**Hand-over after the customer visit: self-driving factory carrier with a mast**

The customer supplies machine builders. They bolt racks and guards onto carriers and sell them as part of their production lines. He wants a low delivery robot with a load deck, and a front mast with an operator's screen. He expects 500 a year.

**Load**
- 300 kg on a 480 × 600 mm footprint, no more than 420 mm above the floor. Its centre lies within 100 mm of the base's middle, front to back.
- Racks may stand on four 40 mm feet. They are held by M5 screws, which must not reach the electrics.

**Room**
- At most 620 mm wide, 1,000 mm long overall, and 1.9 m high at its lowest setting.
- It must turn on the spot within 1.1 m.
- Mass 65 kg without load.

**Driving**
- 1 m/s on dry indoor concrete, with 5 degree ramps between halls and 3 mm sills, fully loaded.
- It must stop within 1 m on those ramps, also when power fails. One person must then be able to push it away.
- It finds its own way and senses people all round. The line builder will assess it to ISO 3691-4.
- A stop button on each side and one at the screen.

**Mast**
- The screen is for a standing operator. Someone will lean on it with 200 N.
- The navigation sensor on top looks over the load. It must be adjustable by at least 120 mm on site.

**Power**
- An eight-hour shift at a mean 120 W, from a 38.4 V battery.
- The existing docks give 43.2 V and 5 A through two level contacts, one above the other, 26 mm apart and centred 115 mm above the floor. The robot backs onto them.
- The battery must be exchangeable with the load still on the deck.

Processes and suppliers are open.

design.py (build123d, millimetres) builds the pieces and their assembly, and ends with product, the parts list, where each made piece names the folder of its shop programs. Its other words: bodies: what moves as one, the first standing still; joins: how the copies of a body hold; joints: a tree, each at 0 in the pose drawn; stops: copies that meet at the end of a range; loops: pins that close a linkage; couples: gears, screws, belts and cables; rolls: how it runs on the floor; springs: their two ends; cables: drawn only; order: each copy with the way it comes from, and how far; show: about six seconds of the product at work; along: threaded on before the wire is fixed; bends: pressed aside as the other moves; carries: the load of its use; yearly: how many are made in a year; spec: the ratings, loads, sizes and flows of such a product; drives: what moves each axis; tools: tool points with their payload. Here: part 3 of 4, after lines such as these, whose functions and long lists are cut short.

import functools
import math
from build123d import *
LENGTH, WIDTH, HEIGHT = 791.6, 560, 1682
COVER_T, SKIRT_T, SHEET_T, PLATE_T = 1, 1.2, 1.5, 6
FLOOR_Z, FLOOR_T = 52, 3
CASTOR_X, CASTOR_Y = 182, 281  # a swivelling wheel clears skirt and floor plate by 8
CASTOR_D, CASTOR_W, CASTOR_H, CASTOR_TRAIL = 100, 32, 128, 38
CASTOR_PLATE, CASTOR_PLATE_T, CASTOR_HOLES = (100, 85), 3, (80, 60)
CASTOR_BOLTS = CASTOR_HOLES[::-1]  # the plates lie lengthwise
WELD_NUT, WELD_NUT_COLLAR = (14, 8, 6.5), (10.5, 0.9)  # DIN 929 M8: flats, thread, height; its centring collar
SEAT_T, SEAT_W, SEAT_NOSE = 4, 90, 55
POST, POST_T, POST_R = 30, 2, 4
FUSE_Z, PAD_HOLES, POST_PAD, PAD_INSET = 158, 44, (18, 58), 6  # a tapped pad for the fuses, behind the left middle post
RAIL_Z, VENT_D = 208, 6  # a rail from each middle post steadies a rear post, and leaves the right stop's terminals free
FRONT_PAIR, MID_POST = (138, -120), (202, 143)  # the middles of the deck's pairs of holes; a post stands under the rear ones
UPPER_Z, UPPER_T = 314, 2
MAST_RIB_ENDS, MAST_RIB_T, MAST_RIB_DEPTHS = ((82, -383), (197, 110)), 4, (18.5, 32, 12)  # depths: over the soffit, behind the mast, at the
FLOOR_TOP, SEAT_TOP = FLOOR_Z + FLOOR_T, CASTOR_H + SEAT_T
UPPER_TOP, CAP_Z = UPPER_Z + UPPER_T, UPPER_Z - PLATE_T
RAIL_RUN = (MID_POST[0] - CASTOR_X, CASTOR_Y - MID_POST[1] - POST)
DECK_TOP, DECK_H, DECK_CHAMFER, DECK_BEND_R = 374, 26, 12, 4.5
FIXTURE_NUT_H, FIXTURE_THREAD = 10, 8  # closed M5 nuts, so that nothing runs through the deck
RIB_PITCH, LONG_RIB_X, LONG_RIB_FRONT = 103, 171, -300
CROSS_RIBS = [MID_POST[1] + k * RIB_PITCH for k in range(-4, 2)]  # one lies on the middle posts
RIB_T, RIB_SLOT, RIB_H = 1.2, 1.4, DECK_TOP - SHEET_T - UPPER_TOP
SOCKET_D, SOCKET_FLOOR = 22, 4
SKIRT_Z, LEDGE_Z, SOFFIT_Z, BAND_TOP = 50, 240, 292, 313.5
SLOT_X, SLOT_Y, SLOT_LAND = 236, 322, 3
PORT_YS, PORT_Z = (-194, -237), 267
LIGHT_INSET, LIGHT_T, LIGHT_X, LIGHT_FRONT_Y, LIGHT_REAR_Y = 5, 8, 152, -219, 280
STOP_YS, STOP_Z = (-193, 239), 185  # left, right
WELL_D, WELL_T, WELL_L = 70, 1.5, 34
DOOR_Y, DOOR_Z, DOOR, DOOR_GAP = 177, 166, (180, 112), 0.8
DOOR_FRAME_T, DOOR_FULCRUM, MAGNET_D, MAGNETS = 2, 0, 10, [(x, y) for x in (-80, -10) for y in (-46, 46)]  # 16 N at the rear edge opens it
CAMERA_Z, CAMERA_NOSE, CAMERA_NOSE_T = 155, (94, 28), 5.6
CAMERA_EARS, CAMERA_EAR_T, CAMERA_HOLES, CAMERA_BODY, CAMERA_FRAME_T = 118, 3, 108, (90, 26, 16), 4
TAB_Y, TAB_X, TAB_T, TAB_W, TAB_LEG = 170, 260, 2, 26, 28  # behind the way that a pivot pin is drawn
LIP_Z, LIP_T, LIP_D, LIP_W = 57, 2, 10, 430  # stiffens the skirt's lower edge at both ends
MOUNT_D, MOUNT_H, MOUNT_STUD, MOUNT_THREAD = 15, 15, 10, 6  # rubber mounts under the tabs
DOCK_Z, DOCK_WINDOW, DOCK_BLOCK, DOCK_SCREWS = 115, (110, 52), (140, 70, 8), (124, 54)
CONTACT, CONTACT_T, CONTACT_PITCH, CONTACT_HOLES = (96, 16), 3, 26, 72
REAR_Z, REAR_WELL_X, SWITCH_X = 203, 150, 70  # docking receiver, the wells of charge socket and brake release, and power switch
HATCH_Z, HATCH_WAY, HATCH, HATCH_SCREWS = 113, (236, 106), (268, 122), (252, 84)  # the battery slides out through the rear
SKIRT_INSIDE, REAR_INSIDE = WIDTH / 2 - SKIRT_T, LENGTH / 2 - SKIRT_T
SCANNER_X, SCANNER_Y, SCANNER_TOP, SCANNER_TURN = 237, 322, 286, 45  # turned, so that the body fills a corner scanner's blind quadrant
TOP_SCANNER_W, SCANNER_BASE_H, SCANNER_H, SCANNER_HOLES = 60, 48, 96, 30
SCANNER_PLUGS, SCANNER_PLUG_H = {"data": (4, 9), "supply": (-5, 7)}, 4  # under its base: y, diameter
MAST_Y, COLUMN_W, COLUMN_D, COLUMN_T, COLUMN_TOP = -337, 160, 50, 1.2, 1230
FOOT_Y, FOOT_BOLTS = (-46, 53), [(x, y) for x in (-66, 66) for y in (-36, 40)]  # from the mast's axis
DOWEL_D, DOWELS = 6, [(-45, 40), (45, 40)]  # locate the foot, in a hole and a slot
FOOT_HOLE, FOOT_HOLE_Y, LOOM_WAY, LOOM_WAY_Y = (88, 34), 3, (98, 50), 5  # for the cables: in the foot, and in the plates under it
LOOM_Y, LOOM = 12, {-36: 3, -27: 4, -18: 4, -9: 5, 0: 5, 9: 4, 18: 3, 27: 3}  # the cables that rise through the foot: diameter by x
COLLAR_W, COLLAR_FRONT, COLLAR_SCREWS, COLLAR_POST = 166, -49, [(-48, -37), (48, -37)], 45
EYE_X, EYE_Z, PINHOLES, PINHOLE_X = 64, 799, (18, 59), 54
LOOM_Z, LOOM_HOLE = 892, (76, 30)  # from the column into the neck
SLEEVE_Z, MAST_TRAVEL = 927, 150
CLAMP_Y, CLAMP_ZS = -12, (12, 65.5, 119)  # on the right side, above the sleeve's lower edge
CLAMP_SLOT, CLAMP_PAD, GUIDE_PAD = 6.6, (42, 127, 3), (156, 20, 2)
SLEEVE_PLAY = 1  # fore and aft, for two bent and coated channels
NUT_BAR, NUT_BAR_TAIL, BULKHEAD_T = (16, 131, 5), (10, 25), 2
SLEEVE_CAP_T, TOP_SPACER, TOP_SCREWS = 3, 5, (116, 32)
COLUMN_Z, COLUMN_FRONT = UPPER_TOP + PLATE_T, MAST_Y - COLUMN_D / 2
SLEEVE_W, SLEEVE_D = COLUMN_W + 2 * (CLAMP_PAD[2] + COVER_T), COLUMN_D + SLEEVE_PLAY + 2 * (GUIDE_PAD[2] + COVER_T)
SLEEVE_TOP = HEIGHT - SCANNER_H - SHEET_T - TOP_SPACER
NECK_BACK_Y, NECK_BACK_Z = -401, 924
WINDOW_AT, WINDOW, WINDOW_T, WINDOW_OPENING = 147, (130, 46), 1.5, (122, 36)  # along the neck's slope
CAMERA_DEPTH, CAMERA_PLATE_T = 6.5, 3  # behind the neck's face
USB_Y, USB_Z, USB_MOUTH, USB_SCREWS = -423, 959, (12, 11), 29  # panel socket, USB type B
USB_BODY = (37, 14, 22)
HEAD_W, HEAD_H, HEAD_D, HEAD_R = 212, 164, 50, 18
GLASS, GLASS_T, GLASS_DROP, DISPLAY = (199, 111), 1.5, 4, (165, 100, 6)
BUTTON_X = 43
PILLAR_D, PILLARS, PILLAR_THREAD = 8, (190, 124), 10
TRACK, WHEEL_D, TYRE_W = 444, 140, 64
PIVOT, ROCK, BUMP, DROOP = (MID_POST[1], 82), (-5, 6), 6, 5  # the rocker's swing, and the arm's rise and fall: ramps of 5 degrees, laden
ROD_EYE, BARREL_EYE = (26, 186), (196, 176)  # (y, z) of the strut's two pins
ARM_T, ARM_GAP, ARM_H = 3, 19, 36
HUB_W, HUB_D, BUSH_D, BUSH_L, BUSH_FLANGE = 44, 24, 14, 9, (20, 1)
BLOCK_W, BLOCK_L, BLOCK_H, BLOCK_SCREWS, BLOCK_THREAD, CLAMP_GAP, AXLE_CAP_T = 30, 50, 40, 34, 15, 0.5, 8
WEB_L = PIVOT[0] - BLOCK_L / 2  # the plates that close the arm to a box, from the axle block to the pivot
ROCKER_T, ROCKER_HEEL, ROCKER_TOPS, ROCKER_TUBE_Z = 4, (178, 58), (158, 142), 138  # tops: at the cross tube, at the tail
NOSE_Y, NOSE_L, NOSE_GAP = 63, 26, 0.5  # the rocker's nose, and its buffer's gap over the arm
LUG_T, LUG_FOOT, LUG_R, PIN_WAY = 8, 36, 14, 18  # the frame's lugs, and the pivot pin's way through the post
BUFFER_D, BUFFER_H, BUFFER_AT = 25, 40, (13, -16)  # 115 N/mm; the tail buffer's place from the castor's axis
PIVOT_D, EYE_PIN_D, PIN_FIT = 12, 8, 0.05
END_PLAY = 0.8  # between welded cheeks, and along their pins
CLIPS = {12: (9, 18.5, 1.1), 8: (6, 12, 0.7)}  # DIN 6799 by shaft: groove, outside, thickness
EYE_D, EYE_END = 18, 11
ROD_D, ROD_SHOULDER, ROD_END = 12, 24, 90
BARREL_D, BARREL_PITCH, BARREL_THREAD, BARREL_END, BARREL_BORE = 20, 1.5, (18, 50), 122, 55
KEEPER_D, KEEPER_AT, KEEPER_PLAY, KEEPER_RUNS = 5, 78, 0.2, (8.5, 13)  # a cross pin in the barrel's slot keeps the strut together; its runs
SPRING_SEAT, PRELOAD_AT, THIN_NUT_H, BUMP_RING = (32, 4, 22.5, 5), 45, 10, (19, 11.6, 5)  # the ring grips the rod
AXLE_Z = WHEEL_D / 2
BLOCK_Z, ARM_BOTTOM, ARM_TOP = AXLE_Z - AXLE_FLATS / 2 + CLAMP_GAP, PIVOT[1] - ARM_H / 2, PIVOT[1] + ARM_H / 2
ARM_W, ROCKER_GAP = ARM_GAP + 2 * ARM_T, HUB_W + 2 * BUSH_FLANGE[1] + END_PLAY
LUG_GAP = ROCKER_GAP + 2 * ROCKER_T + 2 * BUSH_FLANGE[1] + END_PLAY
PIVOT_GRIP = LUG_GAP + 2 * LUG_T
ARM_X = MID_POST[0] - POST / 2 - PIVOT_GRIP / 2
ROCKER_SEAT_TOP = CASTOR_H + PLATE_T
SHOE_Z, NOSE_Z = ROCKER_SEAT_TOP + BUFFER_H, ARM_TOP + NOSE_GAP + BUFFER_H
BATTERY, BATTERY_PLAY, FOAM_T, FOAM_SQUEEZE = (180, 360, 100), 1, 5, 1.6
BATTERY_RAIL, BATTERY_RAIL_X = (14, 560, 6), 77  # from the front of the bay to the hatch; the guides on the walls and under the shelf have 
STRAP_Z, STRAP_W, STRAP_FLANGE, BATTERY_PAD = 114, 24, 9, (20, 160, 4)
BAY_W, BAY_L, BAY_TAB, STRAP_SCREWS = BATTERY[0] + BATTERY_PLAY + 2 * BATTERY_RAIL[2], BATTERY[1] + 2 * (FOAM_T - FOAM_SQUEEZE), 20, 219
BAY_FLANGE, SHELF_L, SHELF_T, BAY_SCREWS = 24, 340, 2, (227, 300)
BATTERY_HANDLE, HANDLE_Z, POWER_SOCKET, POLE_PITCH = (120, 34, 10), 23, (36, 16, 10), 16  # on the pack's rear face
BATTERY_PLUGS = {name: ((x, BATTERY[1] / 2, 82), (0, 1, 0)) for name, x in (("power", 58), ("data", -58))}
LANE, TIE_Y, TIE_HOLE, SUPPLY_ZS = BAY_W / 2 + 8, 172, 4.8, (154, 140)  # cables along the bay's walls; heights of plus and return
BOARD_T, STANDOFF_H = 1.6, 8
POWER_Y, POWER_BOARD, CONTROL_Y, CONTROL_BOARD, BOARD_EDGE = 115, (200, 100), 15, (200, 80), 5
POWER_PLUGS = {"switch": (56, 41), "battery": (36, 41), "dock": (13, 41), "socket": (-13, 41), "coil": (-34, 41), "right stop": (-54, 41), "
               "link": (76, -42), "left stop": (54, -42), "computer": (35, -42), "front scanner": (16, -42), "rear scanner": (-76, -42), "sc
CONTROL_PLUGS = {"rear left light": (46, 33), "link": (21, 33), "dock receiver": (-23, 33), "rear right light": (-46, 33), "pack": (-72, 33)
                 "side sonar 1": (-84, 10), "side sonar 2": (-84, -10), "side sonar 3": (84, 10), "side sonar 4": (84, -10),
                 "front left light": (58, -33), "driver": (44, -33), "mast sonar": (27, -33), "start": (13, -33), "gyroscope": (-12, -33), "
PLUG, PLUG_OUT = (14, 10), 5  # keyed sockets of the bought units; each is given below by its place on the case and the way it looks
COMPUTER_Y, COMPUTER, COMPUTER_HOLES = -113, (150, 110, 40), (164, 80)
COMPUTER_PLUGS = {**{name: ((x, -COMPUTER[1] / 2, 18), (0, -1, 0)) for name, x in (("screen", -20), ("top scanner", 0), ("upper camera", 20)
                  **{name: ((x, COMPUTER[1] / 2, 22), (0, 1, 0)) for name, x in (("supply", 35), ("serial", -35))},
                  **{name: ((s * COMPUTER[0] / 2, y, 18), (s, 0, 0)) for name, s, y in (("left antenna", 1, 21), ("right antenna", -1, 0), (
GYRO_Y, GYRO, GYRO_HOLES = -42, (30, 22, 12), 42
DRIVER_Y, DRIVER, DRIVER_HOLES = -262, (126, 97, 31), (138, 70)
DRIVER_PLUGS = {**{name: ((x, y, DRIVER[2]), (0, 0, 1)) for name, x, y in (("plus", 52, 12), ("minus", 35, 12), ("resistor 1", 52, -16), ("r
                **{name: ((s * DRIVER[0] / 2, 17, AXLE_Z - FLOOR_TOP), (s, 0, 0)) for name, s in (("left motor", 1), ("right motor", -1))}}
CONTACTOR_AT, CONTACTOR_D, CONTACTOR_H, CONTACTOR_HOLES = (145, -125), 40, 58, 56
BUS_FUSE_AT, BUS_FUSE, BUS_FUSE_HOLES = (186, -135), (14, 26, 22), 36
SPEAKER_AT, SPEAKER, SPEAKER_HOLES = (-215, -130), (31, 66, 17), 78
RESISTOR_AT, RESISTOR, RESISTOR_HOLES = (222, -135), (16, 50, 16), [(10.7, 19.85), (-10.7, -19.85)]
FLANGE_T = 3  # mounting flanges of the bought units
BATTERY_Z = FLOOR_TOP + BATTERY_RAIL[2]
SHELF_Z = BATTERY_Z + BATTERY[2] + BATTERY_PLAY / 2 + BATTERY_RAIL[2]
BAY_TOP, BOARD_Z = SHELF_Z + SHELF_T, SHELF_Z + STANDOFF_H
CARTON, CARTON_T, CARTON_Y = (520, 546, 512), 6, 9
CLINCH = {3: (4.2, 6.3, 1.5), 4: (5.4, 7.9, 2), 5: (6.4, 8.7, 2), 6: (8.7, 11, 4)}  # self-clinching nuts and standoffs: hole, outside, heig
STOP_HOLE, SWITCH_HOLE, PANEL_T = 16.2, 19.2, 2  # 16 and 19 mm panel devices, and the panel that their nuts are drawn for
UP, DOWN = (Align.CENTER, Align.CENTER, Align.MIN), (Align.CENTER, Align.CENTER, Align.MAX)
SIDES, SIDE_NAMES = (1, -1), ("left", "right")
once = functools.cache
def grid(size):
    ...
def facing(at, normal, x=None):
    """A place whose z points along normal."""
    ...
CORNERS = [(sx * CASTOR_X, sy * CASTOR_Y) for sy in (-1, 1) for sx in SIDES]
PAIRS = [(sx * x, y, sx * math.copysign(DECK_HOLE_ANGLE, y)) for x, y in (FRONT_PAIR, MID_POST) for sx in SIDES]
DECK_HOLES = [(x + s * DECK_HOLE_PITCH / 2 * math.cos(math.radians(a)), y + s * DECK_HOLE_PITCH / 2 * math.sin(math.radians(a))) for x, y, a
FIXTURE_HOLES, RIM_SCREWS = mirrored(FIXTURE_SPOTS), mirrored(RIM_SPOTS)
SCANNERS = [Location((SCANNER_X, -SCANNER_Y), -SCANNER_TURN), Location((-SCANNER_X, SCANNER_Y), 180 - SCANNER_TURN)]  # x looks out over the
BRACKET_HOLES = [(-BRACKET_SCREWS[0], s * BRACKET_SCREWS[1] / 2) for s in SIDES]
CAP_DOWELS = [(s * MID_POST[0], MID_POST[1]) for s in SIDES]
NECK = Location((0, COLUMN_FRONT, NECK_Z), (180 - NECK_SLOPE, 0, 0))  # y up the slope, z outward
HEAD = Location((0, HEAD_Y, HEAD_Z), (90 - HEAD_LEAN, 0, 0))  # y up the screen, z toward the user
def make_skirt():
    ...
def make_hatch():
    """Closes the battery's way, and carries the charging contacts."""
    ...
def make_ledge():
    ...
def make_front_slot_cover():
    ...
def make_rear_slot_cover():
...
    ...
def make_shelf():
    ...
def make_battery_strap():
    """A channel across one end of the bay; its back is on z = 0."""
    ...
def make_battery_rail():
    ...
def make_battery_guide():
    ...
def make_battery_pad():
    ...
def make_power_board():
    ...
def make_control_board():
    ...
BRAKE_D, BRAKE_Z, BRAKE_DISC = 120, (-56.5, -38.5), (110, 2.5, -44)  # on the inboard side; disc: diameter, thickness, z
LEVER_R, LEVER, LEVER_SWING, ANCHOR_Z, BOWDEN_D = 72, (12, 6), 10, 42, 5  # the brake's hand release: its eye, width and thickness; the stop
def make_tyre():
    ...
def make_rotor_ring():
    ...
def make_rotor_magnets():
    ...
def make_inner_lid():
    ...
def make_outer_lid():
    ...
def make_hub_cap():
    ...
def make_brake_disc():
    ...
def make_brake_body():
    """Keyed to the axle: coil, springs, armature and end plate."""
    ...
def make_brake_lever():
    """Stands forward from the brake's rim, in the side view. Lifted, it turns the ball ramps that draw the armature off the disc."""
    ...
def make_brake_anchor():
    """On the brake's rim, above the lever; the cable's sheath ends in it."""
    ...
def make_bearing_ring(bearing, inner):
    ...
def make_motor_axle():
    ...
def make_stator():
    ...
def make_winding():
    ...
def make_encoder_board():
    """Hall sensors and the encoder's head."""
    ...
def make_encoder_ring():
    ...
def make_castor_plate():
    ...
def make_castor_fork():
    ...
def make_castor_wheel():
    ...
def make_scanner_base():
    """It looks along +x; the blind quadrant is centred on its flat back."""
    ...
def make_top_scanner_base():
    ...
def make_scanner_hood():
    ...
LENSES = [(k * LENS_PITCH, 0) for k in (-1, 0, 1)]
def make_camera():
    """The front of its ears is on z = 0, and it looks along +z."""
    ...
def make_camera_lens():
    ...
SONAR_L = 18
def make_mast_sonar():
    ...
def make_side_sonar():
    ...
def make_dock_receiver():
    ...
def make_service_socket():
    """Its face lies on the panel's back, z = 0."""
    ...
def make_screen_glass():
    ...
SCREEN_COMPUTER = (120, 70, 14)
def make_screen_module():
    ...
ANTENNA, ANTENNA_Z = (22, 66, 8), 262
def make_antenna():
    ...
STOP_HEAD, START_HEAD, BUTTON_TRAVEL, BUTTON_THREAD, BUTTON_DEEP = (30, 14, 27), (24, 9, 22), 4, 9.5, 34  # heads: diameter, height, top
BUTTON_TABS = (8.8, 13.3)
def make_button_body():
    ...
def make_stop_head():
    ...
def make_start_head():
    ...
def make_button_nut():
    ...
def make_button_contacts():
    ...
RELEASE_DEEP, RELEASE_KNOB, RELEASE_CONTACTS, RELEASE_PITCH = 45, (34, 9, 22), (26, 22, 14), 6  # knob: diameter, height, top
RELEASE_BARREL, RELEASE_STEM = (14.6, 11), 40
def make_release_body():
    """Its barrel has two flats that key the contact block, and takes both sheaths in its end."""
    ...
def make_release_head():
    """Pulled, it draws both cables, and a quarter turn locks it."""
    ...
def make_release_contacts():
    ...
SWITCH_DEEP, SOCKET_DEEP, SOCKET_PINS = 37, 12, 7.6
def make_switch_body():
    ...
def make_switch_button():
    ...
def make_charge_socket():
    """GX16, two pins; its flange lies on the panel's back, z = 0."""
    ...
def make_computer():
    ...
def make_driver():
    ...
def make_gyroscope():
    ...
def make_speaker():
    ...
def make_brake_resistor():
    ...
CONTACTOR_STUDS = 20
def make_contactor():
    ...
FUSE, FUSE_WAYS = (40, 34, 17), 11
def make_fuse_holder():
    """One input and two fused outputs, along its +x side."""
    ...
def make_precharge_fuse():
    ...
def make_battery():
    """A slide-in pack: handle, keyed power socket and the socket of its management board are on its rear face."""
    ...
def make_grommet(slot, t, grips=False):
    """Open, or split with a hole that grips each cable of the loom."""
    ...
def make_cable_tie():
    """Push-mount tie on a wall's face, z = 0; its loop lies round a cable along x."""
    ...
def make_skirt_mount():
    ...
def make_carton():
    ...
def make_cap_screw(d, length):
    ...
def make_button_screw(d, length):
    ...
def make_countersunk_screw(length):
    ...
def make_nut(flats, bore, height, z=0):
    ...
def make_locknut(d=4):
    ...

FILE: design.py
@once
def make_weld_nut():
    (collar, height), bore = WELD_NUT_COLLAR, WELD_NUT[1]
    with BuildPart() as nut:
        add(make_nut(*WELD_NUT))
        add(ring(collar - 0.1, bore, height, -height))
    return nut.part


@once
def make_dowel(d, length):
    with BuildPart() as dowel:
        Cylinder(d / 2, length, align=UP)
        chamfer(dowel.edges().filter_by(GeomType.CIRCLE), d / 10)
    return dowel.part


@once
def make_fixture_nut():
    hole, outside, _ = CLINCH[5]
    with BuildPart() as nut:
        Cylinder(outside / 2, FIXTURE_NUT_H, align=DOWN)
        Cylinder(hole / 2, SHEET_T - 0.1, align=UP)
        with Locations((0, 0, SHEET_T)):
            Hole(5 / 2, FIXTURE_THREAD + SHEET_T)
    return nut.part


@once
def make_collar_post():
    with BuildPart() as standoff:
        with BuildSketch():
            RegularPolygon(5.5 / 2, 6, major_radius=False)
        extrude(amount=COLLAR_POST)
        Cylinder(3 / 2, 6, align=DOWN)
        with Locations((0, 0, COLLAR_POST)):
            Hole(3 / 2, 6)
    return standoff.part


@once
def make_clinch_nut(d):
    hole, outside, height = CLINCH[d]
    with BuildPart() as nut:
        Cylinder(outside / 2, height, align=UP)
        Cylinder(hole / 2, 0.9, align=DOWN)
        Hole(d / 2)
    return nut.part


@once
def make_standoff(height):
    return ring(CLINCH[3][0], 3, height)


@once
def make_top_spacer():
    return ring(6, 3.2, TOP_SPACER)


@once
def make_magnet():
    with BuildPart() as magnet:
        Cylinder(MAGNET_D / 2, DOOR_FRAME_T, align=UP)
        chamfer(magnet.edges().filter_by(GeomType.CIRCLE), 0.15)
    return magnet.part


@once
def make_clip(shaft):
    groove, outside, t = CLIPS[shaft]
    with BuildPart() as clip:
        with BuildSketch():
            Circle(outside / 2)
            Circle(groove / 2, mode=Mode.SUBTRACT)
            Rectangle(outside, 0.86 * groove, align=(Align.MIN, Align.CENTER), mode=Mode.SUBTRACT)
        extrude(amount=t)
    return clip.part


@once
def make_bush():
    with BuildPart() as bush:
        Cylinder(BUSH_D / 2, BUSH_L - BUSH_FLANGE[1], align=DOWN)
        chamfer(bush.edges().sort_by(Axis.Z)[0], 0.45)
        Cylinder(BUSH_FLANGE[0] / 2, BUSH_FLANGE[1], align=UP)
        Hole(PIVOT_D / 2)
    return bush.part


@once
def make_buffer_stud():
    with BuildPart() as stud:
        Cylinder(BUFFER_D / 2 - 0.3, 2, align=UP)
        Cylinder(6 / 2, PLATE_T - 0.5, align=DOWN)
    return stud.part


@once
def make_buffer():
    with BuildPart() as buffer:
        with Locations((0, 0, 2)):
            Cylinder(BUFFER_D / 2, BUFFER_H - 2, align=UP)
        fillet(buffer.edges().group_by(Axis.Z)[-1], 5)
    return buffer.part


@once
def make_bump_ring():
    return ring(*BUMP_RING)


# ---- Places
X, Y, Z = Vector(1, 0, 0), Vector(0, 1, 0), Vector(0, 0, 1)
FLIP = Rot(180, 0, 0)


def copies(piece, places, shift=Location()):
    return [place * shift * piece for place in places]


def level(spots, z, frames=(Location(),)):
    """Places at the spots (x, y) and the height z, in each of the frames."""
    return [frame * Pos(x, y, z) for frame in frames for x, y in spots]


def outward(x, y, z):
    """Upright, with +x turned away from the robot's middle."""
    return Location((x, y, z), 90 - math.copysign(90, x))


def side_view(x, y=0, z=0):
    return facing((x, y, z), (1, 0, 0))


def pair(half):
    return [(half, 0), (-half, 0)]


MAST = Pos(0, MAST_Y, 0)
RIB_Z, LIGHT_Z = UPPER_TOP + RIB_H / 2, (SOFFIT_Z + COVER_T + BAND_TOP) / 2
CASTORS = level(CORNERS, CASTOR_H)
SCANNER_BRACKETS = level([(0, 0)], SCANNER_TOP - SCANNER_H, SCANNERS)
SCANNER_PLACES = [*SCANNER_BRACKETS, MAST * Pos(0, 0, HEIGHT - SCANNER_H)]
RAIL_WAYS = [Vector(-s * RAIL_RUN[0], RAIL_RUN[1]).normalized() for s in SIDES]
RAILS = [facing((s * MID_POST[0], MID_POST[1] + POST / 2, RAIL_Z + POST / 2), tuple(way), tuple(way.cross(Z) * s)) for s, way in zip(SIDES, RAIL_WAYS)]  # x is outboard
FUSE_FACE = facing((MID_POST[0] + POST / 2 - PAD_INSET, MID_POST[1] + (POST + POST_PAD[1]) / 2, FUSE_Z), (1, 0, 0), (0, 0, 1))  # x is up
POST_SCREWS = [(0, s * PAD_HOLES / 2) for s in SIDES]
WELLS = [*(facing((s * (SKIRT_INSIDE - WELL_L), y, STOP_Z), (s, 0, 0)) for s, y in zip(SIDES, STOP_YS)),
         *(facing((-s * REAR_WELL_X, REAR_INSIDE - WELL_L, REAR_Z), (0, 1, 0)) for s in SIDES)]  # two stops, the charge socket and the brake release
BUTTONS = [*WELLS[:2], *(HEAD * facing((x, HEAD_H / 2, -HEAD_D / 2), (0, 1, 0)) for x in (-BUTTON_X, BUTTON_X))]  # three stops, and start
BUTTON_NUTS = [at * Pos(0, 0, PANEL_T - t) for at, t in zip(BUTTONS, (PANEL_T, PANEL_T, SHEET_T, SHEET_T))]
CAMERAS = [facing((0, SKIRT_T + CAMERA_FRAME_T - LENGTH / 2, CAMERA_Z), (0, -1, 0)), NECK * Pos(0, WINDOW_AT, -CAMERA_DEPTH)]
CAMERA_SCREWS = level(pair(CAMERA_HOLES / 2), 0, [CAMERAS[0] * Pos(0, 0, -CAMERA_EAR_T) * FLIP, CAMERAS[1]])
DOOR_AT = side_view(SKIRT_INSIDE, DOOR_Y, DOOR_Z)
HATCH_AT, DOCK = (facing((0, LENGTH / 2, z), (0, 1, 0), (-1, 0, 0)) for z in (HATCH_Z, DOCK_Z))
CONTACT_SCREWS, TERMINALS = grid((CONTACT_HOLES, CONTACT_PITCH)), [(0, s * CONTACT_PITCH / 2) for s in SIDES]
SWITCH, RECEIVER = (facing((x, LENGTH / 2, REAR_Z), (0, 1, 0)) for x in (SWITCH_X, 0))
SOCKET, RELEASE = WELLS[2] * Pos(0, 0, -PANEL_T), WELLS[3]
SIDE_SONARS = [facing((s * SLOT_X, y, PORT_Z), (s, 0, 0)) for s in (-1, 1) for y in PORT_YS]
MAST_SONAR, SERVICE = facing((EYE_X, COLUMN_FRONT, EYE_Z), (0, -1, 0)), side_view(COLUMN_W / 2 - COVER_T, USB_Y, USB_Z)
ANTENNAS = [facing((s * (MID_POST[0] + POST / 2), MID_POST[1], ANTENNA_Z), (s, 0, 0)) for s in SIDES]
SCREEN = HEAD * Pos(0, -GLASS_DROP, 0)
GUIDE_PADS = [*(MAST * facing((0, s * (COLUMN_D + SLEEVE_PLAY) / 2, z), (0, s, 0)) for s in SIDES for z in (SLEEVE_Z + 15, COLUMN_TOP - MAST_TRAVEL - 15)),
              facing((SLEEVE_W / 2 - COVER_T, MAST_Y, SLEEVE_Z + GUIDE_PAD[0] / 2 + 2), (-1, 0, 0), (0, 0, 1))]
RIB_WAY = Vector(MAST_RIB_ENDS[1]) - Vector(MAST_RIB_ENDS[0])
MAST_RIBS = [facing((s * MAST_RIB_ENDS[0][0], MAST_RIB_ENDS[0][1], UPPER_Z), (RIB_WAY.Y, -s * RIB_WAY.X, 0), (s * RIB_WAY.X, RIB_WAY.Y, 0)) for s in SIDES]
BATTERY_GUIDES = [*(facing((s * BAY_W / 2, 0, STRAP_Z), (-s, 0, 0)) for s in SIDES), *(facing((s * BATTERY[0] / 3, 0, SHELF_Z), (0, 0, -1), (0, 1, 0)) for s in SIDES)]
STRAPS = [facing((0, end * BAY_L / 2, STRAP_Z), (0, end, 0)) for end in (-1, 1)]  # front, rear
TIES = [facing((s * (BAY_W / 2 + SHEET_T), y, z), (s, 0, 0)) for s, y, z in [*((s, -TIE_Y, AXLE_Z) for s in (-1, 1)), *((1, t * TIE_Y, z) for t in SIDES for z in SUPPLY_ZS)]]

MODULES = [Pos(s * ARM_X, 0, 0) for s in SIDES]
ROCKER_SEATS, SHOES = ([Location((s * CASTOR_X, CASTOR_Y, z + PLATE_T * (s < 0)), (0, 180 * (s < 0), 0)) for s in SIDES] for z in (CASTOR_H, SHOE_Z))  # the right one is the left turned over
NOSES = [module * Pos(0, NOSE_Y, NOSE_Z) for module in MODULES]

BUFFERS = [*(Pos(s * (CASTOR_X + BUFFER_AT[0]), CASTOR_Y + BUFFER_AT[1], ROCKER_SEAT_TOP) for s in SIDES), *(nose * FLIP for nose in NOSES)]
BRAKES = [side_view(s * (TRACK + sum(BRAKE_Z)) / 2, 0, AXLE_Z) for s in SIDES]
WHEELS = [facing((s * TRACK / 2, 0, AXLE_Z), (s, 0, 0)) for s in SIDES]
STRUT = Vector(0, BARREL_EYE[0] - ROD_EYE[0], BARREL_EYE[1] - ROD_EYE[1]).normalized()
RODS = [module * facing((0, *ROD_EYE), tuple(STRUT)) for module in MODULES]
BARRELS = [module * facing((0, *BARREL_EYE), tuple(-STRUT)) for module in MODULES]


def pins(eye, grip, head, along=0):
    """On a pin's axis, from its head, which lies outboard (head 1) or inboard."""
    return [facing((s * (ARM_X + head * (grip / 2 - along)), *eye), (-s * head, 0, 0), (0, 0, -1)) for s in SIDES]


def flanks(eye, half, looks=1):
    """On both sides of each bogie, looking away from its middle, or (looks -1) toward it."""
    return [module * facing((s * half, *eye), (s * looks, 0, 0)) for module in MODULES for s in SIDES]


def cheeks(gap, t):
    return [module * side_view(x) for module in MODULES for x in (gap / 2, -gap / 2 - t)]


def spot(frame, x=0, y=0, z=0):
    return tuple((frame * Pos(x, y, z)).position)


def cable(d, *corners, finish="black rubber", bend=3.1):
    """Straight runs, bent to a radius of so many diameters at each corner (x, y, z) or (x, y, z, body)."""
    points, through = [Vector(c[:3]) for c in corners], []
    ways = [(b - a).normalized() for a, b in zip(points, points[1:])]
    for k, corner in enumerate(corners):
        before, after = ways[max(k - 1, 0)], ways[min(k, len(ways) - 1)]
        reach = bend * d * math.tan(math.radians(before.get_angle(after)) / 2)
        for way, step in ((before, -reach), (after, reach))[:1 + (reach > 0.01)]:
            through.append([corner[3] if len(corner) > 3 else "frame", [round(v, 1) for v in points[k] + way * step], [round(v, 3) for v in way]])
    return {"d": d, "finish": finish, "through": through}


def power(plug, z, dx=0):
    """From a plug of the power board up to z."""
    x, y = POWER_PLUGS[plug]
    return (x + dx, POWER_Y + y, BOARD_Z + BOARD_T), (x + dx, POWER_Y + y, z)


def control(plug, z):
    x, y = CONTROL_PLUGS[plug]
    return (x, CONTROL_Y + y, BOARD_Z + BOARD_T), (x, CONTROL_Y + y, z)


def into(frame, x, y, z, run=-25):
    """The last run, along the frame's z, to a terminal."""
    return spot(frame, x, y, z + run), spot(frame, x, y, z)


def plugged(case, plug, run):
    """From a socket of a bought unit, straight out by run."""
    return into(case * facing(*plug), 0, 0, PLUG_OUT, run)[::-1]


def computer(plug, run):
    return plugged(Pos(0, COMPUTER_Y, BAY_TOP), COMPUTER_PLUGS[plug], run)


def driver(plug, run):
    return plugged(Pos(0, DRIVER_Y, FLOOR_TOP), DRIVER_PLUGS[plug], run)[::-1]


def fuses(way, run):
    """Up from the fuse holder: its input (way -1), the main output (0) or the board's (1)."""
    return [spot(FUSE_FACE, FUSE[0] / 2 + up, way * FUSE_WAYS, FUSE[2] / 2) for up in (0, run)]


def to_scanner(k, plug, x, z):
    """Down from z in the lane x, out beyond a castor's seat and the rocker's tail, and up into a corner scanner: slack enough to lift it out and unplug it."""
    end = spot(SCANNER_PLACES[k], 0, SCANNER_PLUGS[plug][0], -SCANNER_PLUG_H)
    below, beyond = (14, 24) if plug == "supply" else (19, 15)
    low, drop = end[2] - below, math.copysign(SCANNER_Y + beyond, end[1])
    return (x, drop, z), (x, drop, low), (end[0] - math.copysign(24, x), drop, low), (*end[:2], low), end


def to_brake(k, *corners):
    """A Bowden cable from the release, forward over a strut, and down through a brake's anchor to its lever."""
    side, (x, y, z) = SIDE_NAMES[k], spot(BRAKES[k], -LEVER_R)
    start = into(RELEASE, SIDES[k] * RELEASE_PITCH / 2, 0, -RELEASE_STEM, -55)[::-1]
    return cable(BOWDEN_D, (*start[0], "brake release"), start[1], *corners, (x, y, corners[-1][2]), (x, y, z + ANCHOR_Z + 20, f"{side} arm"), (x, y, z + ANCHOR_Z, f"{side} arm"),
                 (x, y, z + LEVER[0] / 2, f"{side} brake lever"), bend=9)


def to_top_scanner(x, z, plug):
    """Up the column, then folded to and fro, so that the sleeve can rise."""
    y = MAST_Y + SCANNER_PLUGS[plug][0]
    return (*up_mast(x, z, EYE_Z - 90), (x, y, EYE_Z), (x, y, COLUMN_TOP - 40), *((55 * (-1) ** k, y, COLUMN_TOP + 20 + 48 * k, "sleeve") for k in range(6)),
            *((*p, "sleeve") for p in into(SCANNER_PLACES[2], 0, y - MAST_Y, -SCANNER_PLUG_H, -50)))


def up_mast(x, z, top):
    """Forward at z in the lane x, aslant to the mast's foot, and up through its grommet."""
    y, knee = MAST_Y + LOOM_Y, CAP_Z - 4
    return (x, y + knee - z, z), (x, y, knee), (x, y, top)


def to_head(x, z):
    return *up_mast(x, z, LOOM_Z), (x, COLUMN_FRONT - 30, LOOM_Z), (x, NECK_BACK_Y - 16, NECK_BACK_Z)


def harness():
    port_z, bus_fuse = computer("screen", 0)[0][2], Pos(*BUS_FUSE_AT, FLOOR_TOP + BUS_FUSE[2])
    under_ribs, under_rail, (plus_z, minus_z) = UPPER_Z - MAST_RIB_DEPTHS[1] - 6, fuses(0, 25)[1][2], SUPPLY_ZS
    pack, pack_socket = Pos(0, 0, BATTERY_Z), Pos(0, 0, BATTERY_Z) * facing(*BATTERY_PLUGS["power"])
    plus, minus = (spot(pack_socket, s * POLE_PITCH / 2, 0, POWER_SOCKET[2]) for s in SIDES)
    stud_x, (stud_in, stud_out), stud_z = CONTACTOR_AT[0], (CONTACTOR_AT[1] + s * CONTACTOR_STUDS / 2 for s in SIDES), FLOOR_TOP + CONTACTOR_H
    driver_z, axle_x = FLOOR_TOP + DRIVER[2] + PLUG_OUT, ARM_X - BLOCK_W / 2
    screen_z, light_x, red = -DISPLAY[2] - SCREEN_COMPUTER[2], WIDTH / 2 - LIGHT_INSET - LIGHT_T, "red rubber"
    tab = (BUTTON_TABS[0] / 2, BUTTON_TABS[1] / 2, -BUTTON_DEEP)
    behind_head = [(x, *spot(HEAD, 0, -30, -57)[1:]) for x in (-27, -18, -9, 18)]
    return [
        cable(6, plus, (plus[0], 214, plus[2]), (plus[0], 214, under_rail), *fuses(-1, 25)[::-1], finish=red),  # pack's plug to fuses
        cable(6, *fuses(0, 25), (LANE, 200, under_rail), (LANE, 200, plus_z), (LANE, -70, plus_z), (stud_x, stud_in, plus_z), (stud_x, stud_in, stud_z), finish=red),  # main fuse to contactor
        cable(6, (stud_x, stud_out, stud_z), (stud_x, stud_out, plus_z), (LANE, -150, plus_z), (LANE, -215, plus_z), *driver("plus", plus_z - driver_z), finish=red),  # contactor to driver
        cable(6, minus, (minus[0], 226, minus[2]), (LANE, 226, minus_z), (LANE, -196, minus_z), *driver("minus", minus_z - driver_z)),  # return
        *(cable(7, (s * axle_x, 0, AXLE_Z, f"{side} arm"), (s * 113, 0, AXLE_Z, f"{side} arm"), (s * 113, -48, AXLE_Z + 32, f"{side} arm"), (s * LANE, -100, AXLE_Z + 42), (s * LANE, -155, AXLE_Z),
                (s * LANE, driver(f"{side} motor", 0)[0][1], AXLE_Z), driver(f"{side} motor", 0)[0]) for s, side in zip(SIDES, SIDE_NAMES)),  # phases, brake, Hall sensors and encoder
        *(cable(3, (RESISTOR_AT[0], y, FLOOR_TOP + RESISTOR[2] / 2), (RESISTOR_AT[0], y, z), *driver(f"resistor {k}", z - driver_z))
          for k, y, z in ((1, RESISTOR_AT[1] - RESISTOR[1] / 2 - 8, 145), (2, RESISTOR_AT[1] + RESISTOR[1] / 2 + 8, 166))),  # brake resistor
        cable(3, *power("battery", under_rail, -2), (34, fuses(1, 0)[0][1], under_rail), *fuses(1, 25)[::-1], finish=red),  # from the board's own fuse
        cable(3, *power("battery", 194, 2), (38, 204, 194), (minus[0] - 6, 204, minus[2]), (minus[0] - 6, *minus[1:])),
        cable(3, *power("bus", 204), (-78, 126, 204), (108, 126, 204), (108, -128, 204), *into(bus_fuse, 0, 7, 0, 204 - FLOOR_TOP - BUS_FUSE[2]), finish=red),  # precharge
        cable(3, *into(bus_fuse, 0, -7, 0, 50)[::-1], (stud_x + 4.5, stud_out, stud_z + 14), (stud_x + 4.5, stud_out, stud_z), finish=red),
        cable(3, *power("coil", 199), (-34, 134, 199), (114, 134, 199), (114, -40, 199), (stud_x, -84, 199), (stud_x, -84, 90), (stud_x, CONTACTOR_AT[1] + CONTACTOR_D / 2, 90)),
        cable(3, *plugged(pack, BATTERY_PLUGS["data"], 14), (-64, 199, 226), (-72, 150, 226), *control("pack", 226)[::-1]),
        *(cable(3, *power("dock", 208, 2 * s), *((13 + 2 * s, y, z) for y, z in ((320 + 2 * s, 208), (320 + 2 * s, 180), (250 - 4 * s, 180))), *into(DOCK, 0, CONTACT_PITCH / 2 * s, SKIRT_T - 16, -4 * s - 130), finish=finish)
          for s, finish in zip(SIDES, ("black rubber", red))),  # folded, so that the hatch can be laid aside
        *(cable(3, *power("socket", 216, 2 * s), (2 * s - 13, 308 + 2 * s, 216), (-110, 312 + 2 * s, 216), *into(SOCKET, s * SOCKET_PINS / 2, 0, -SOCKET_DEEP, 4 * s - 20), finish=finish) for s, finish in zip(SIDES, ("black rubber", red))),
        cable(4, *power("switch", 212), (56, 290, 212), *into(SWITCH, 0, 0, -SWITCH_DEEP)),
        cable(4, *power("release", 220), (77, 300, 220), *into(RELEASE, -11, 0, -BUTTON_THREAD - RELEASE_CONTACTS[2], -20)),
        to_brake(0, (158, 190, 232), (158, 60, 232)),
        to_brake(1, (70, 255, 236), (-156, 255, 236), (-158, 60, 232)),
        cable(4, *power("right stop", 216), (-54, 230, 216), (-120, STOP_YS[1] + tab[0], 216), *into(BUTTONS[1], tab[0], -tab[1], tab[2], -36)),
        cable(4, *power("left stop", 220), (96, 73, 220), (96, STOP_YS[0], 220), *into(BUTTONS[0], *tab, -40)),
        cable(4, *power("head stop", 240), *to_head(-27, 240), behind_head[0], spot(HEAD, -27, -20, -36), *into(BUTTONS[2], *tab, -16)),
        cable(4, *power("computer", 210), (35, 0, 210), *computer("supply", 18)[::-1]),
        cable(4, *power("screen", 240), *to_head(-18, 240), behind_head[1], spot(HEAD, -18, -30, screen_z)),
        cable(4, *power("link", 198), *control("link", 198)[::-1]),
        *(cable(3, *control(f"front {side} light", under_ribs), *((s * x, LIGHT_FRONT_Y - 16, z) for x, z in ((58, under_ribs), (170, under_ribs), (205, LIGHT_Z), (light_x, LIGHT_Z))))
          for s, side in zip(SIDES, SIDE_NAMES)),
        *(cable(3, *control(f"rear {side} light", LIGHT_Z), (s * 46, 340, LIGHT_Z), *((s * (LIGHT_X + 10), y, LIGHT_Z) for y in (340, LENGTH / 2 - LIGHT_INSET - LIGHT_T))) for s, side in zip(SIDES, SIDE_NAMES)),
        cable(3, *control("dock receiver", 226), (-23, 300, 226), *into(RECEIVER, 0, 0, -SONAR_L)),
        *(cable(3, *control(f"side sonar {k + 1}", PORT_Z), (x, CONTROL_Y + 10 - 20 * (k % 2), PORT_Z), (x, PORT_YS[k % 2], PORT_Z), spot(SIDE_SONARS[k], 0, 0, -SONAR_L)) for k, x in enumerate((-112, -104, 112, 104))),
        cable(3, *control("mast sonar", 226), *up_mast(27, 226, EYE_Z - 90), (EYE_X, MAST_Y + 14, EYE_Z - 30), *into(MAST_SONAR, 0, 0, -SONAR_L, -21)),
        cable(3, *control("start", 226), *to_head(18, 226), behind_head[3], spot(HEAD, 18, -20, -36), *into(BUTTONS[3], *tab, -16)),
        cable(3, *control("driver", 226), *driver("control", 226 - driver_z)),  # CAN and enable
        cable(3, *control("computer", port_z + 4), *computer("serial", 12)[::-1]),
        cable(3, *control("gyroscope", 196), (-12, GYRO_Y, 196), (-12, GYRO_Y, BAY_TOP + GYRO[2])),
        cable(5, *computer("screen", 8), *to_head(-9, port_z), behind_head[2], spot(HEAD, -9, -30, screen_z), finish="blue rubber"),
        cable(4, *computer("upper camera", 8), *to_head(9, port_z), *into(CAMERAS[1], 9, 0, -CAMERA_EAR_T - CAMERA_BODY[2], -28)),
        cable(4, *computer("lower camera", 20), (34, -240, port_z), *into(CAMERAS[0], 30, 0, -CAMERA_EAR_T - CAMERA_BODY[2], -40)),
        cable(5, computer("top scanner", 0)[0], *to_top_scanner(0, port_z, "data"), finish="blue rubber"),
        cable(3, *power("top scanner", 248), (-54, 30, 248), (-36, 0, 248), *to_top_scanner(-36, 248, "supply")),
        cable(5, *computer("front scanner", 20), (60, -250, 210), *to_scanner(0, "data", 94, 210), finish="blue rubber"),
        cable(4, *power("front scanner", 246), (104, 60, 246), (104, -270, 246), *to_scanner(0, "supply", 104, 220)),  # with the field contact
        cable(5, *computer("rear scanner", 32), (-112, 180, port_z), (-112, 250, 202), *to_scanner(1, "data", -112, 202), finish="blue rubber"),
        cable(4, *power("rear scanner", 246), (-98, 270, 246), *to_scanner(1, "supply", -98, 220)),
        *(cable(3, *computer(f"{side} antenna", 40), (s * 221, -92, 212), (s * 221, MID_POST[1], 212), (s * 221, MID_POST[1], ANTENNA_Z - ANTENNA[1] / 2)) for s, side in zip(SIDES, SIDE_NAMES)),
        cable(3, *computer("speaker", -SPEAKER_AT[0] - COMPUTER[0] / 2 - PLUG_OUT), (SPEAKER_AT[0], computer("speaker", 0)[0][1], FLOOR_TOP + SPEAKER[2])),
        cable(4, spot(SERVICE, 0, 0, -USB_BODY[2]), (40, USB_Y, USB_Z), spot(HEAD, 40, -30, -52), spot(HEAD, 40, -30, screen_z)),
    ]


if __name__ == "__main__":
    assembly = Compound(children=[
        Pos(0, 0, FLOOR_Z) * make_floor_plate(),  # Floor plate-1
        *[Pos(x, y, CASTOR_H) * make_castor_seat() for x, y in CORNERS[:2]],  # Castor seat
        *[outward(x, y, SEAT_TOP) * make_front_post() for x, y in CORNERS[:2]],  # Front post
        *copies(make_side_rail(), RAILS),  # Side rail
        *[outward(x, y, SHOE_Z + PLATE_T) * make_rear_post() for x, y in CORNERS[2:]],  # Rear post
        *copies(make_post_shoe(), SHOES),  # Post shoe
        *[Pos(x, y, FLOOR_TOP) * make_mid_post() for x, y, _ in PAIRS[2:]],  # Mid post
        FUSE_FACE * Pos(0, 0, -PLATE_T) * make_post_pad(),  # Post pad-1
        *[Pos(x, y, CAP_Z - PLATE_T * (y < 0)) * make_corner_cap() for x, y in CORNERS],  # Corner cap
        *[Location((x, y, CAP_Z), angle) * make_mid_cap() for x, y, angle in PAIRS[2:]],  # Mid cap
        *copies(make_dowel(DOWEL_D, UPPER_TOP - CAP_Z), level(CAP_DOWELS, CAP_Z)),  # Cap dowel
        *[outward(s * BAY_W / 2, 0, FLOOR_TOP) * make_bay_wall() for s in SIDES],  # Bay wall
        *copies(make_clinch_nut(4), [*level(UNIT_SCREWS, FLOOR_Z), *level(grid(BAY_SCREWS), SHELF_Z - SHEET_T)], FLIP),  # Frame nut
        *copies(make_clinch_nut(4), level(pair(STRAP_SCREWS / 2), -SHEET_T, STRAPS), FLIP),  # Strap nut
        *copies(make_cable_tie(), TIES),  # Cable tie
        *copies(make_castor_plate(), CASTORS, Rot(0, 0, 90)),  # Castor plate
        *copies(make_castor_fork(), CASTORS),  # Castor fork
        *copies(make_castor_wheel(), CASTORS),  # Castor wheel
        *copies(make_cap_screw(8, 16), level(grid(CASTOR_BOLTS), -CASTOR_PLATE_T, CASTORS), FLIP),  # Castor bolt
        *copies(make_weld_nut(), [*level(grid(CASTOR_BOLTS), SEAT_T, CASTORS[:2]), *level(grid(CASTOR_BOLTS), PLATE_T, CASTORS[2:])]),  # Castor nut
        Pos(0, 0, UPPER_Z) * make_upper_plate(),  # Upper plate-1
        MAST * Pos(0, 0, CAP_Z) * make_mast_seat(),  # Mast seat-1
        SCANNERS[1] * Pos(0, 0, CAP_Z) * make_scanner_seat(),  # Scanner seat-1
        *copies(make_mast_rib(), MAST_RIBS),  # Mast rib
        *copies(make_dowel(DOWEL_D, COLUMN_Z - CAP_Z), level(DOWELS, CAP_Z, [MAST])),  # Mast dowel
        *copies(make_clinch_nut(6), level(DECK_HOLES[:4], UPPER_Z), FLIP),  # Deck nut
        *copies(make_button_screw(6, 14), level(CORNERS[:2], UPPER_TOP)),  # Front post screw
        *copies(make_button_screw(6, 8), level(CORNERS[2:], UPPER_TOP)),  # Rear post screw

        Pos(0, 0, DECK_TOP - DECK_H) * make_deck(),  # Deck-1
        *[Location((0, 0, RIB_Z), (0, turn, 0)) * make_deck_band() for turn in (0, 180)],  # Deck band
        *[facing((0, y, RIB_Z), (0, -1, 0)) * make_cross_rib() for y in CROSS_RIBS],  # Cross rib
        *[side_view(s * LONG_RIB_X, 0, RIB_Z) * make_long_rib() for s in SIDES],  # Long rib
        *copies(make_deck_socket(), level(DECK_HOLES, UPPER_TOP)),  # Deck socket
        *copies(make_fixture_nut(), level(FIXTURE_HOLES, DECK_TOP - SHEET_T)),  # Fixture nut
        *copies(make_cap_screw(6, 12), level(DECK_HOLES, UPPER_TOP + SOCKET_FLOOR)),  # Deck screw
        Pos(0, CARTON_Y, DECK_TOP) * make_carton(),  # Carton-1

        *copies(make_pivot_lug(), cheeks(LUG_GAP, LUG_T)),  # Pivot lug
        *copies(make_bush(), flanks(PIVOT, LUG_GAP / 2, -1)),  # Lug bush
        *copies(make_rocker_cheek(), cheeks(ROCKER_GAP, ROCKER_T)),  # Rocker cheek
        *copies(make_rocker_tube(), MODULES, side_view(-ROCKER_GAP / 2, BARREL_EYE[0], ROCKER_TUBE_Z)),  # Rocker tube
        *copies(make_rocker_seat(), ROCKER_SEATS),  # Rocker seat
        *copies(make_rocker_nose(), NOSES),  # Rocker nose
        *copies(make_strut_lug(), cheeks(ARM_GAP, ARM_T)),  # Strut lug
        *copies(make_buffer_stud(), BUFFERS),  # Buffer stud
        *copies(make_buffer(), BUFFERS),  # Buffer
        *copies(make_arm_cheek(), cheeks(ARM_GAP, ARM_T)),  # Arm cheek
        *copies(make_arm_web(), [module * Pos(0, PIVOT[0] - WEB_L / 2, z) for module in MODULES for z in (ARM_BOTTOM, ARM_TOP - ARM_T)]),  # Arm web
        *copies(make_arm_hub(), MODULES, side_view(-HUB_W / 2, *PIVOT)),  # Arm hub
        *copies(make_axle_block(), MODULES, Pos(0, 0, BLOCK_Z)),  # Axle block
        *copies(make_axle_cap(), MODULES, Pos(0, 0, BLOCK_Z - CLAMP_GAP - AXLE_CAP_T)),  # Axle cap
        *copies(make_button_screw(6, 20), level([(0, s * BLOCK_SCREWS / 2) for s in SIDES], BLOCK_Z - CLAMP_GAP - AXLE_CAP_T, MODULES), FLIP),  # Axle screw
        *copies(make_bush(), flanks(PIVOT, HUB_W / 2)),  # Bush
        *copies(make_pivot_pin(), pins(PIVOT, PIVOT_GRIP + END_PLAY, 1)),  # Pivot pin
        *copies(make_clip(PIVOT_D), pins(PIVOT, PIVOT_GRIP + END_PLAY, 1, PIVOT_GRIP + END_PLAY)),  # Pivot clip
        *copies(make_strut_pin(), [*pins(ROD_EYE, ARM_W, -1), *pins(BARREL_EYE, ARM_W, -1)]),  # Strut pin
        *copies(make_clip(EYE_PIN_D), [at for eye in (ROD_EYE, BARREL_EYE) for at in pins(eye, ARM_W, -1, ARM_W + END_PLAY)]),  # Strut clip
        *copies(make_strut_rod(), RODS),  # Strut rod
        *copies(make_spring_seat(), RODS, Pos(0, 0, ROD_SHOULDER)),  # Spring seat
        *copies(make_bump_ring(), RODS, Pos(0, 0, ROD_SHOULDER + SPRING_SEAT[1] + SPRING_SEAT[3])),  # Bump ring
        *copies(make_dowel(KEEPER_D, EYE_D), RODS, side_view(-EYE_D / 2, 0, KEEPER_AT)),  # Keeper pin
        *copies(make_spring(), RODS, Pos(0, 0, ROD_SHOULDER + SPRING_SEAT[1])),  # Spring
        *copies(make_strut_barrel(), BARRELS),  # Strut barrel
        *copies(make_nut(30, BARREL_D, THIN_NUT_H), BARRELS, Pos(0, 0, PRELOAD_AT - THIN_NUT_H)),  # Preload nut
        *copies(make_nut(30, BARREL_D, THIN_NUT_H), BARRELS, Pos(0, 0, PRELOAD_AT - 2 * THIN_NUT_H)),  # Lock nut
        *copies(make_tyre(), WHEELS),  # Tyre
        *copies(make_rotor_ring(), WHEELS),  # Rotor ring
        *copies(make_rotor_magnets(), WHEELS),  # Rotor magnets
        *copies(make_inner_lid(), WHEELS),  # Inner motor cover
        *copies(make_outer_lid(), WHEELS),  # Outer motor cover
        *copies(make_hub_cap(), WHEELS),  # Hub cap
        *copies(make_encoder_ring(), WHEELS),  # Encoder ring
        *copies(make_bearing_ring("inner", False), WHEELS),  # Inboard bearing outer ring
        *copies(make_bearing_ring("outer", False), WHEELS),  # Outboard bearing outer ring
        *copies(make_bearing_ring("inner", True), WHEELS),  # Inboard bearing inner ring
        *copies(make_bearing_ring("outer", True), WHEELS),  # Outboard bearing inner ring
        *copies(make_motor_axle(), WHEELS),  # Motor axle
        *copies(make_stator(), WHEELS),  # Stator
        *copies(make_winding(), WHEELS),  # Winding
        *copies(make_encoder_board(), WHEELS),  # Encoder board
        *copies(make_brake_body(), WHEELS),  # Brake body
        *copies(make_brake_disc(), WHEELS),  # Brake disc
        *copies(make_brake_lever(), BRAKES),  # Brake lever
        *copies(make_brake_anchor(), BRAKES),  # Brake anchor

        *copies(make_battery_rail(), level(pair(BATTERY_RAIL_X), FLOOR_TOP), Pos(0, (BATTERY_RAIL[1] - BATTERY[1]) / 2)),  # Battery rail
        *copies(make_battery_guide(), BATTERY_GUIDES),  # Battery guide
        Pos(0, 0, BATTERY_Z) * make_battery(),  # Battery-1
        *copies(make_battery_strap(), STRAPS),  # Battery strap
        *copies(make_battery_pad(), STRAPS, Location((0, 0, -FOAM_T), 90)),  # Battery pad
        *copies(make_button_screw(4, 8), level(pair(STRAP_SCREWS / 2), SHEET_T, STRAPS)),  # Strap screw
        Pos(0, 0, SHELF_Z) * make_shelf(),  # Shelf-1
        *copies(make_button_screw(4, 6), level(grid(BAY_SCREWS), BAY_TOP)),  # Bay screw
        *copies(make_standoff(STANDOFF_H), level(STANDOFFS, SHELF_Z)),  # Standoff
        *copies(make_clinch_nut(3), level(CLINCH_NUTS, SHELF_Z), FLIP),  # Shelf nut
        Pos(0, POWER_Y, BOARD_Z) * make_power_board(),  # Power board-1
        Pos(0, CONTROL_Y, BOARD_Z) * make_control_board(),  # Control board-1
        *copies(make_button_screw(3, 6), level(STANDOFFS, BOARD_Z + BOARD_T)),  # Board screw
        Pos(0, COMPUTER_Y, BAY_TOP) * make_computer(),  # Computer-1
        Pos(0, GYRO_Y, BAY_TOP) * make_gyroscope(),  # Gyroscope-1
        *copies(make_button_screw(3, 8), level(CLINCH_NUTS, BAY_TOP + FLANGE_T)),  # Shelf screw
        Pos(0, DRIVER_Y, FLOOR_TOP) * make_driver(),  # Motor driver-1
        Location((*CONTACTOR_AT, FLOOR_TOP), 90) * make_contactor(),  # Contactor-1

        *copies(make_button_screw(4, 8), level(UNIT_SCREWS, FLOOR_TOP + FLANGE_T)),  # Floor screw
        Pos(*SPEAKER_AT, FLOOR_TOP) * make_speaker(),  # Speaker-1
        Pos(*RESISTOR_AT, FLOOR_TOP) * make_brake_resistor(),  # Brake resistor-1
        *copies(make_button_screw(3, 6), level(SMALL_SCREWS, FLOOR_TOP + FLANGE_T)),  # Small floor screw
        FUSE_FACE * make_fuse_holder(),  # Main fuse-1
        Pos(*BUS_FUSE_AT, FLOOR_TOP) * make_precharge_fuse(),  # Precharge fuse-1
        *copies(make_button_screw(4, 8), level(POST_SCREWS, FLANGE_T, [FUSE_FACE])),  # Post screw
        *copies(make_antenna(), ANTENNAS),  # Antenna
        *copies(make_scanner_bracket(), SCANNER_BRACKETS),  # Scanner bracket
        *copies(make_button_screw(4, 8), level(BRACKET_HOLES, UPPER_TOP, SCANNERS)),  # Bracket screw
        *copies(make_scanner_base(), SCANNER_BRACKETS),  # Scanner base
        *copies(make_scanner_hood(), SCANNER_BRACKETS),  # Scanner hood
        SCANNER_PLACES[2] * make_top_scanner_base(),  # Top scanner base-1
        SCANNER_PLACES[2] * make_scanner_hood(),  # Top scanner hood-1
        *copies(make_button_screw(4, 8), [p for at, t in zip(SCANNER_PLACES, (UPPER_T, UPPER_T, SHEET_T)) for p in level(grid((SCANNER_HOLES,) * 2), -t, [at])], FLIP),  # Scanner screw

        Pos(0, 0, SKIRT_Z) * make_skirt(),  # Skirt-1
        Pos(0, 0, LEDGE_Z - COVER_T) * make_ledge(),  # Ledge-1
        Pos(0, 0, LIP_Z) * make_front_lip(),  # Front lip-1
        Pos(0, 0, LIP_Z) * make_rear_lip(),  # Rear lip-1
        Pos(0, 0, LEDGE_Z) * make_front_slot_cover(),  # Front slot cover-1
        Pos(0, 0, LEDGE_Z) * make_rear_slot_cover(),  # Rear slot cover-1
        Pos(0, 0, SOFFIT_Z) * make_soffit(),  # Soffit-1
        *copies(make_standoff(UPPER_Z - SOFFIT_Z), level(RIM_SCREWS, SOFFIT_Z)),  # Rim standoff
        *copies(make_button_screw(3, 6), level(RIM_SCREWS, UPPER_TOP)),  # Rim screw
        *copies(make_well_tube(), WELLS),  # Well tube
        *copies(make_well_floor(), WELLS, Pos(0, 0, -PANEL_T)),  # Well floor
        *[outward(math.copysign(SKIRT_INSIDE, x), y, FLOOR_TOP + MOUNT_H) * make_skirt_tab() for x, y in TABS],  # Skirt tab
        *copies(make_skirt_mount(), level(TABS, FLOOR_TOP)),  # Skirt mount
        *copies(make_locknut(), level(TABS, FLOOR_TOP + MOUNT_H + TAB_T)),  # Mount nut
        *copies(make_button_screw(4, 8), level(TABS, FLOOR_Z), FLIP),  # Skirt screw
        DOOR_AT * Pos(0, 0, -DOOR_FRAME_T) * make_door_frame(),  # Door frame-1
        *copies(make_magnet(), level(MAGNETS, -DOOR_FRAME_T, [DOOR_AT])),  # Door magnet
        DOOR_AT * make_door(),  # Door-1
        *[Location((0, 0, LIGHT_Z), (0, turn, 0)) * make_front_light() for turn in (0, 180)],  # Front light
        *[Location((0, 0, LIGHT_Z), (0, turn, 0)) * make_rear_light() for turn in (0, 180)],  # Rear light
        *copies(make_camera(), CAMERAS),  # Depth camera
        *copies(make_camera_lens(), level(LENSES, 0, CAMERAS)),  # Camera lens
        CAMERAS[0] * make_camera_frame(),  # Camera frame-1
        *copies(make_button_screw(3, 6), CAMERA_SCREWS),  # Camera screw
        HATCH_AT * make_hatch(),  # Hatch-1
        *copies(make_clinch_nut(4), level(grid(HATCH_SCREWS), -SKIRT_T, [HATCH_AT]), FLIP),  # Hatch nut
        *copies(make_button_screw(4, 8), level(grid(HATCH_SCREWS), SKIRT_T, [HATCH_AT])),  # Hatch screw
        DOCK * make_dock_block(),  # Dock block-1
        *copies(make_button_screw(4, 16), level(grid(DOCK_SCREWS), SKIRT_T, [DOCK])),  # Dock screw
        *copies(make_locknut(), level(grid(DOCK_SCREWS), -DOCK_BLOCK[2], [DOCK]), FLIP),  # Dock nut
        *[DOCK * Pos(0, s * CONTACT_PITCH / 2, SKIRT_T - CONTACT_T) * make_dock_contact() for s in SIDES],  # Dock contact
        *copies(make_countersunk_screw(16), level(CONTACT_SCREWS + TERMINALS, SKIRT_T, [DOCK])),  # Contact screw
        *copies(make_locknut(3), level(CONTACT_SCREWS, -DOCK_BLOCK[2], [DOCK]), FLIP),  # Contact nut
        *copies(make_nut(5.5, 3, 2.4), level(TERMINALS, SKIRT_T - CONTACT_T, [DOCK, DOCK * Pos(0, 0, -2.4)]), FLIP),  # Terminal nut
        RECEIVER * make_dock_receiver(),  # Dock receiver-1
        SWITCH * make_switch_body(),  # Power switch-1
        SWITCH * make_switch_button(),  # Power switch button-1
        SWITCH * Pos(0, 0, PANEL_T - SKIRT_T) * make_nut(22, 19, 3, -PANEL_T - 3),  # Power switch nut-1
        SOCKET * make_charge_socket(),  # Charge socket-1
        SOCKET * make_nut(18, 16, 2, PANEL_T),  # Charge socket nut-1
        RELEASE * make_release_body(),  # Brake release body-1
        RELEASE * make_release_head(),  # Brake release head-1
        RELEASE * make_button_nut(),  # Brake release nut-1
        RELEASE * make_release_contacts(),  # Brake release contacts-1
        *copies(make_side_sonar(), SIDE_SONARS),  # Side sonar
        *copies(make_button_body(), BUTTONS[:3]),  # Stop button body
        *copies(make_stop_head(), BUTTONS[:3]),  # Stop button head
        *copies(make_button_nut(), BUTTON_NUTS[:3]),  # Stop button nut
        *copies(make_button_contacts(), BUTTONS[:3]),  # Stop button contacts
        BUTTONS[3] * make_button_body(),  # Start button body-1
        BUTTONS[3] * make_start_head(),  # Start button head-1
        BUTTON_NUTS[3] * make_button_nut(),  # Start button nut-1
        BUTTONS[3] * make_button_contacts(),  # Start button contacts-1

        MAST * Pos(0, 0, UPPER_TOP) * make_mast_foot(),  # Mast foot-1
        *copies(make_button_screw(6, 14), level(FOOT_BOLTS, COLUMN_Z, [MAST])),  # Mast screw
        MAST * Pos(0, 0, UPPER_TOP) * make_collar(),  # Collar-1
        *copies(make_collar_post(), level(COLLAR_SCREWS, COLUMN_Z, [MAST])),  # Collar post
        *copies(make_button_screw(3, 6), level(COLLAR_SCREWS, COLUMN_Z + COLLAR_POST + SHEET_T, [MAST])),  # Collar screw
        MAST * Pos(0, 0, COLUMN_Z) * make_column(),  # Column-1
        MAST * facing((0, COLUMN_D / 2, (COLUMN_Z + COLUMN_TOP) / 2), (0, -1, 0)) * make_column_back(),  # Column back-1
        MAST * Pos(0, 0, SLEEVE_Z - BULKHEAD_T) * make_bulkhead(),  # Bulkhead-1
        facing((0, COLUMN_FRONT, LOOM_Z), (0, -1, 0)) * make_grommet(LOOM_HOLE, COLUMN_T),  # Neck grommet-1
        MAST * Pos(0, FOOT_HOLE_Y, COLUMN_Z) * make_grommet(FOOT_HOLE, PLATE_T, grips=True),  # Foot grommet-1
        MAST_SONAR * make_mast_sonar(),  # Mast sonar-1
        NECK * make_neck(),  # Neck-1
        Pos(0, NECK_BACK_Y, NECK_BACK_Z) * make_neck_back(),  # Neck back-1
        CAMERAS[1] * Pos(0, 0, -CAMERA_EAR_T - CAMERA_PLATE_T) * make_camera_plate(),  # Camera plate-1
        NECK * Pos(0, WINDOW_AT, 0) * make_camera_window(),  # Camera window-1
        SERVICE * make_service_socket(),  # Service socket-1
        *copies(make_button_screw(3, 6), level(pair(USB_SCREWS / 2), COVER_T, [SERVICE])),  # Socket screw
        HEAD * Pos(0, 0, -HEAD_D) * make_head_back(),  # Head back-1
        HEAD * make_head_rim(),  # Head rim-1
        HEAD * Pos(0, 0, -COVER_T) * make_head_face(),  # Head face-1
        *copies(make_head_pillar(), level(grid(PILLARS), -COVER_T, [HEAD]), FLIP),  # Head pillar
        *copies(make_button_screw(4, 8), level(grid(PILLARS), -HEAD_D, [HEAD]), FLIP),  # Head screw
        SCREEN * make_screen_glass(),  # Screen glass-1
        SCREEN * make_screen_module(),  # Screen module-1
        MAST * Pos(0, 0, SLEEVE_Z) * make_sleeve(),  # Sleeve-1
        MAST * facing((0, SLEEVE_D / 2, (SLEEVE_Z + SLEEVE_TOP) / 2), (0, -1, 0)) * make_sleeve_back(),  # Sleeve back-1
        MAST * Pos(0, 0, SLEEVE_TOP - SLEEVE_CAP_T) * make_sleeve_cap(),  # Sleeve cap-1
        side_view(-COLUMN_W / 2 - CLAMP_PAD[2], MAST_Y, SLEEVE_Z) * make_clamp_pad(),  # Clamp pad-1
        *copies(make_guide_pad(), GUIDE_PADS),  # Guide pad
        side_view(COLUMN_T - COLUMN_W / 2, MAST_Y + CLAMP_Y, SLEEVE_Z) * make_nut_bar(),  # Nut bar-1
        *[MAST * facing((-SLEEVE_W / 2, CLAMP_Y, SLEEVE_Z + z), (-1, 0, 0)) * make_button_screw(5, 10) for z in CLAMP_ZS],  # Clamp screw
        *copies(make_top_spacer(), level(grid(TOP_SCREWS), SLEEVE_TOP, [MAST])),  # Top spacer
        MAST * Pos(0, 0, SLEEVE_TOP + TOP_SPACER) * make_top_plate(),  # Top plate-1
        *copies(make_button_screw(3, 10), level(grid(TOP_SCREWS), HEIGHT - SCANNER_H, [MAST])),  # Top screw
    ])


# ---- Product
SHEET, PLATE, BAR = "steel DC01", "structural steel S355", "mild steel S235"
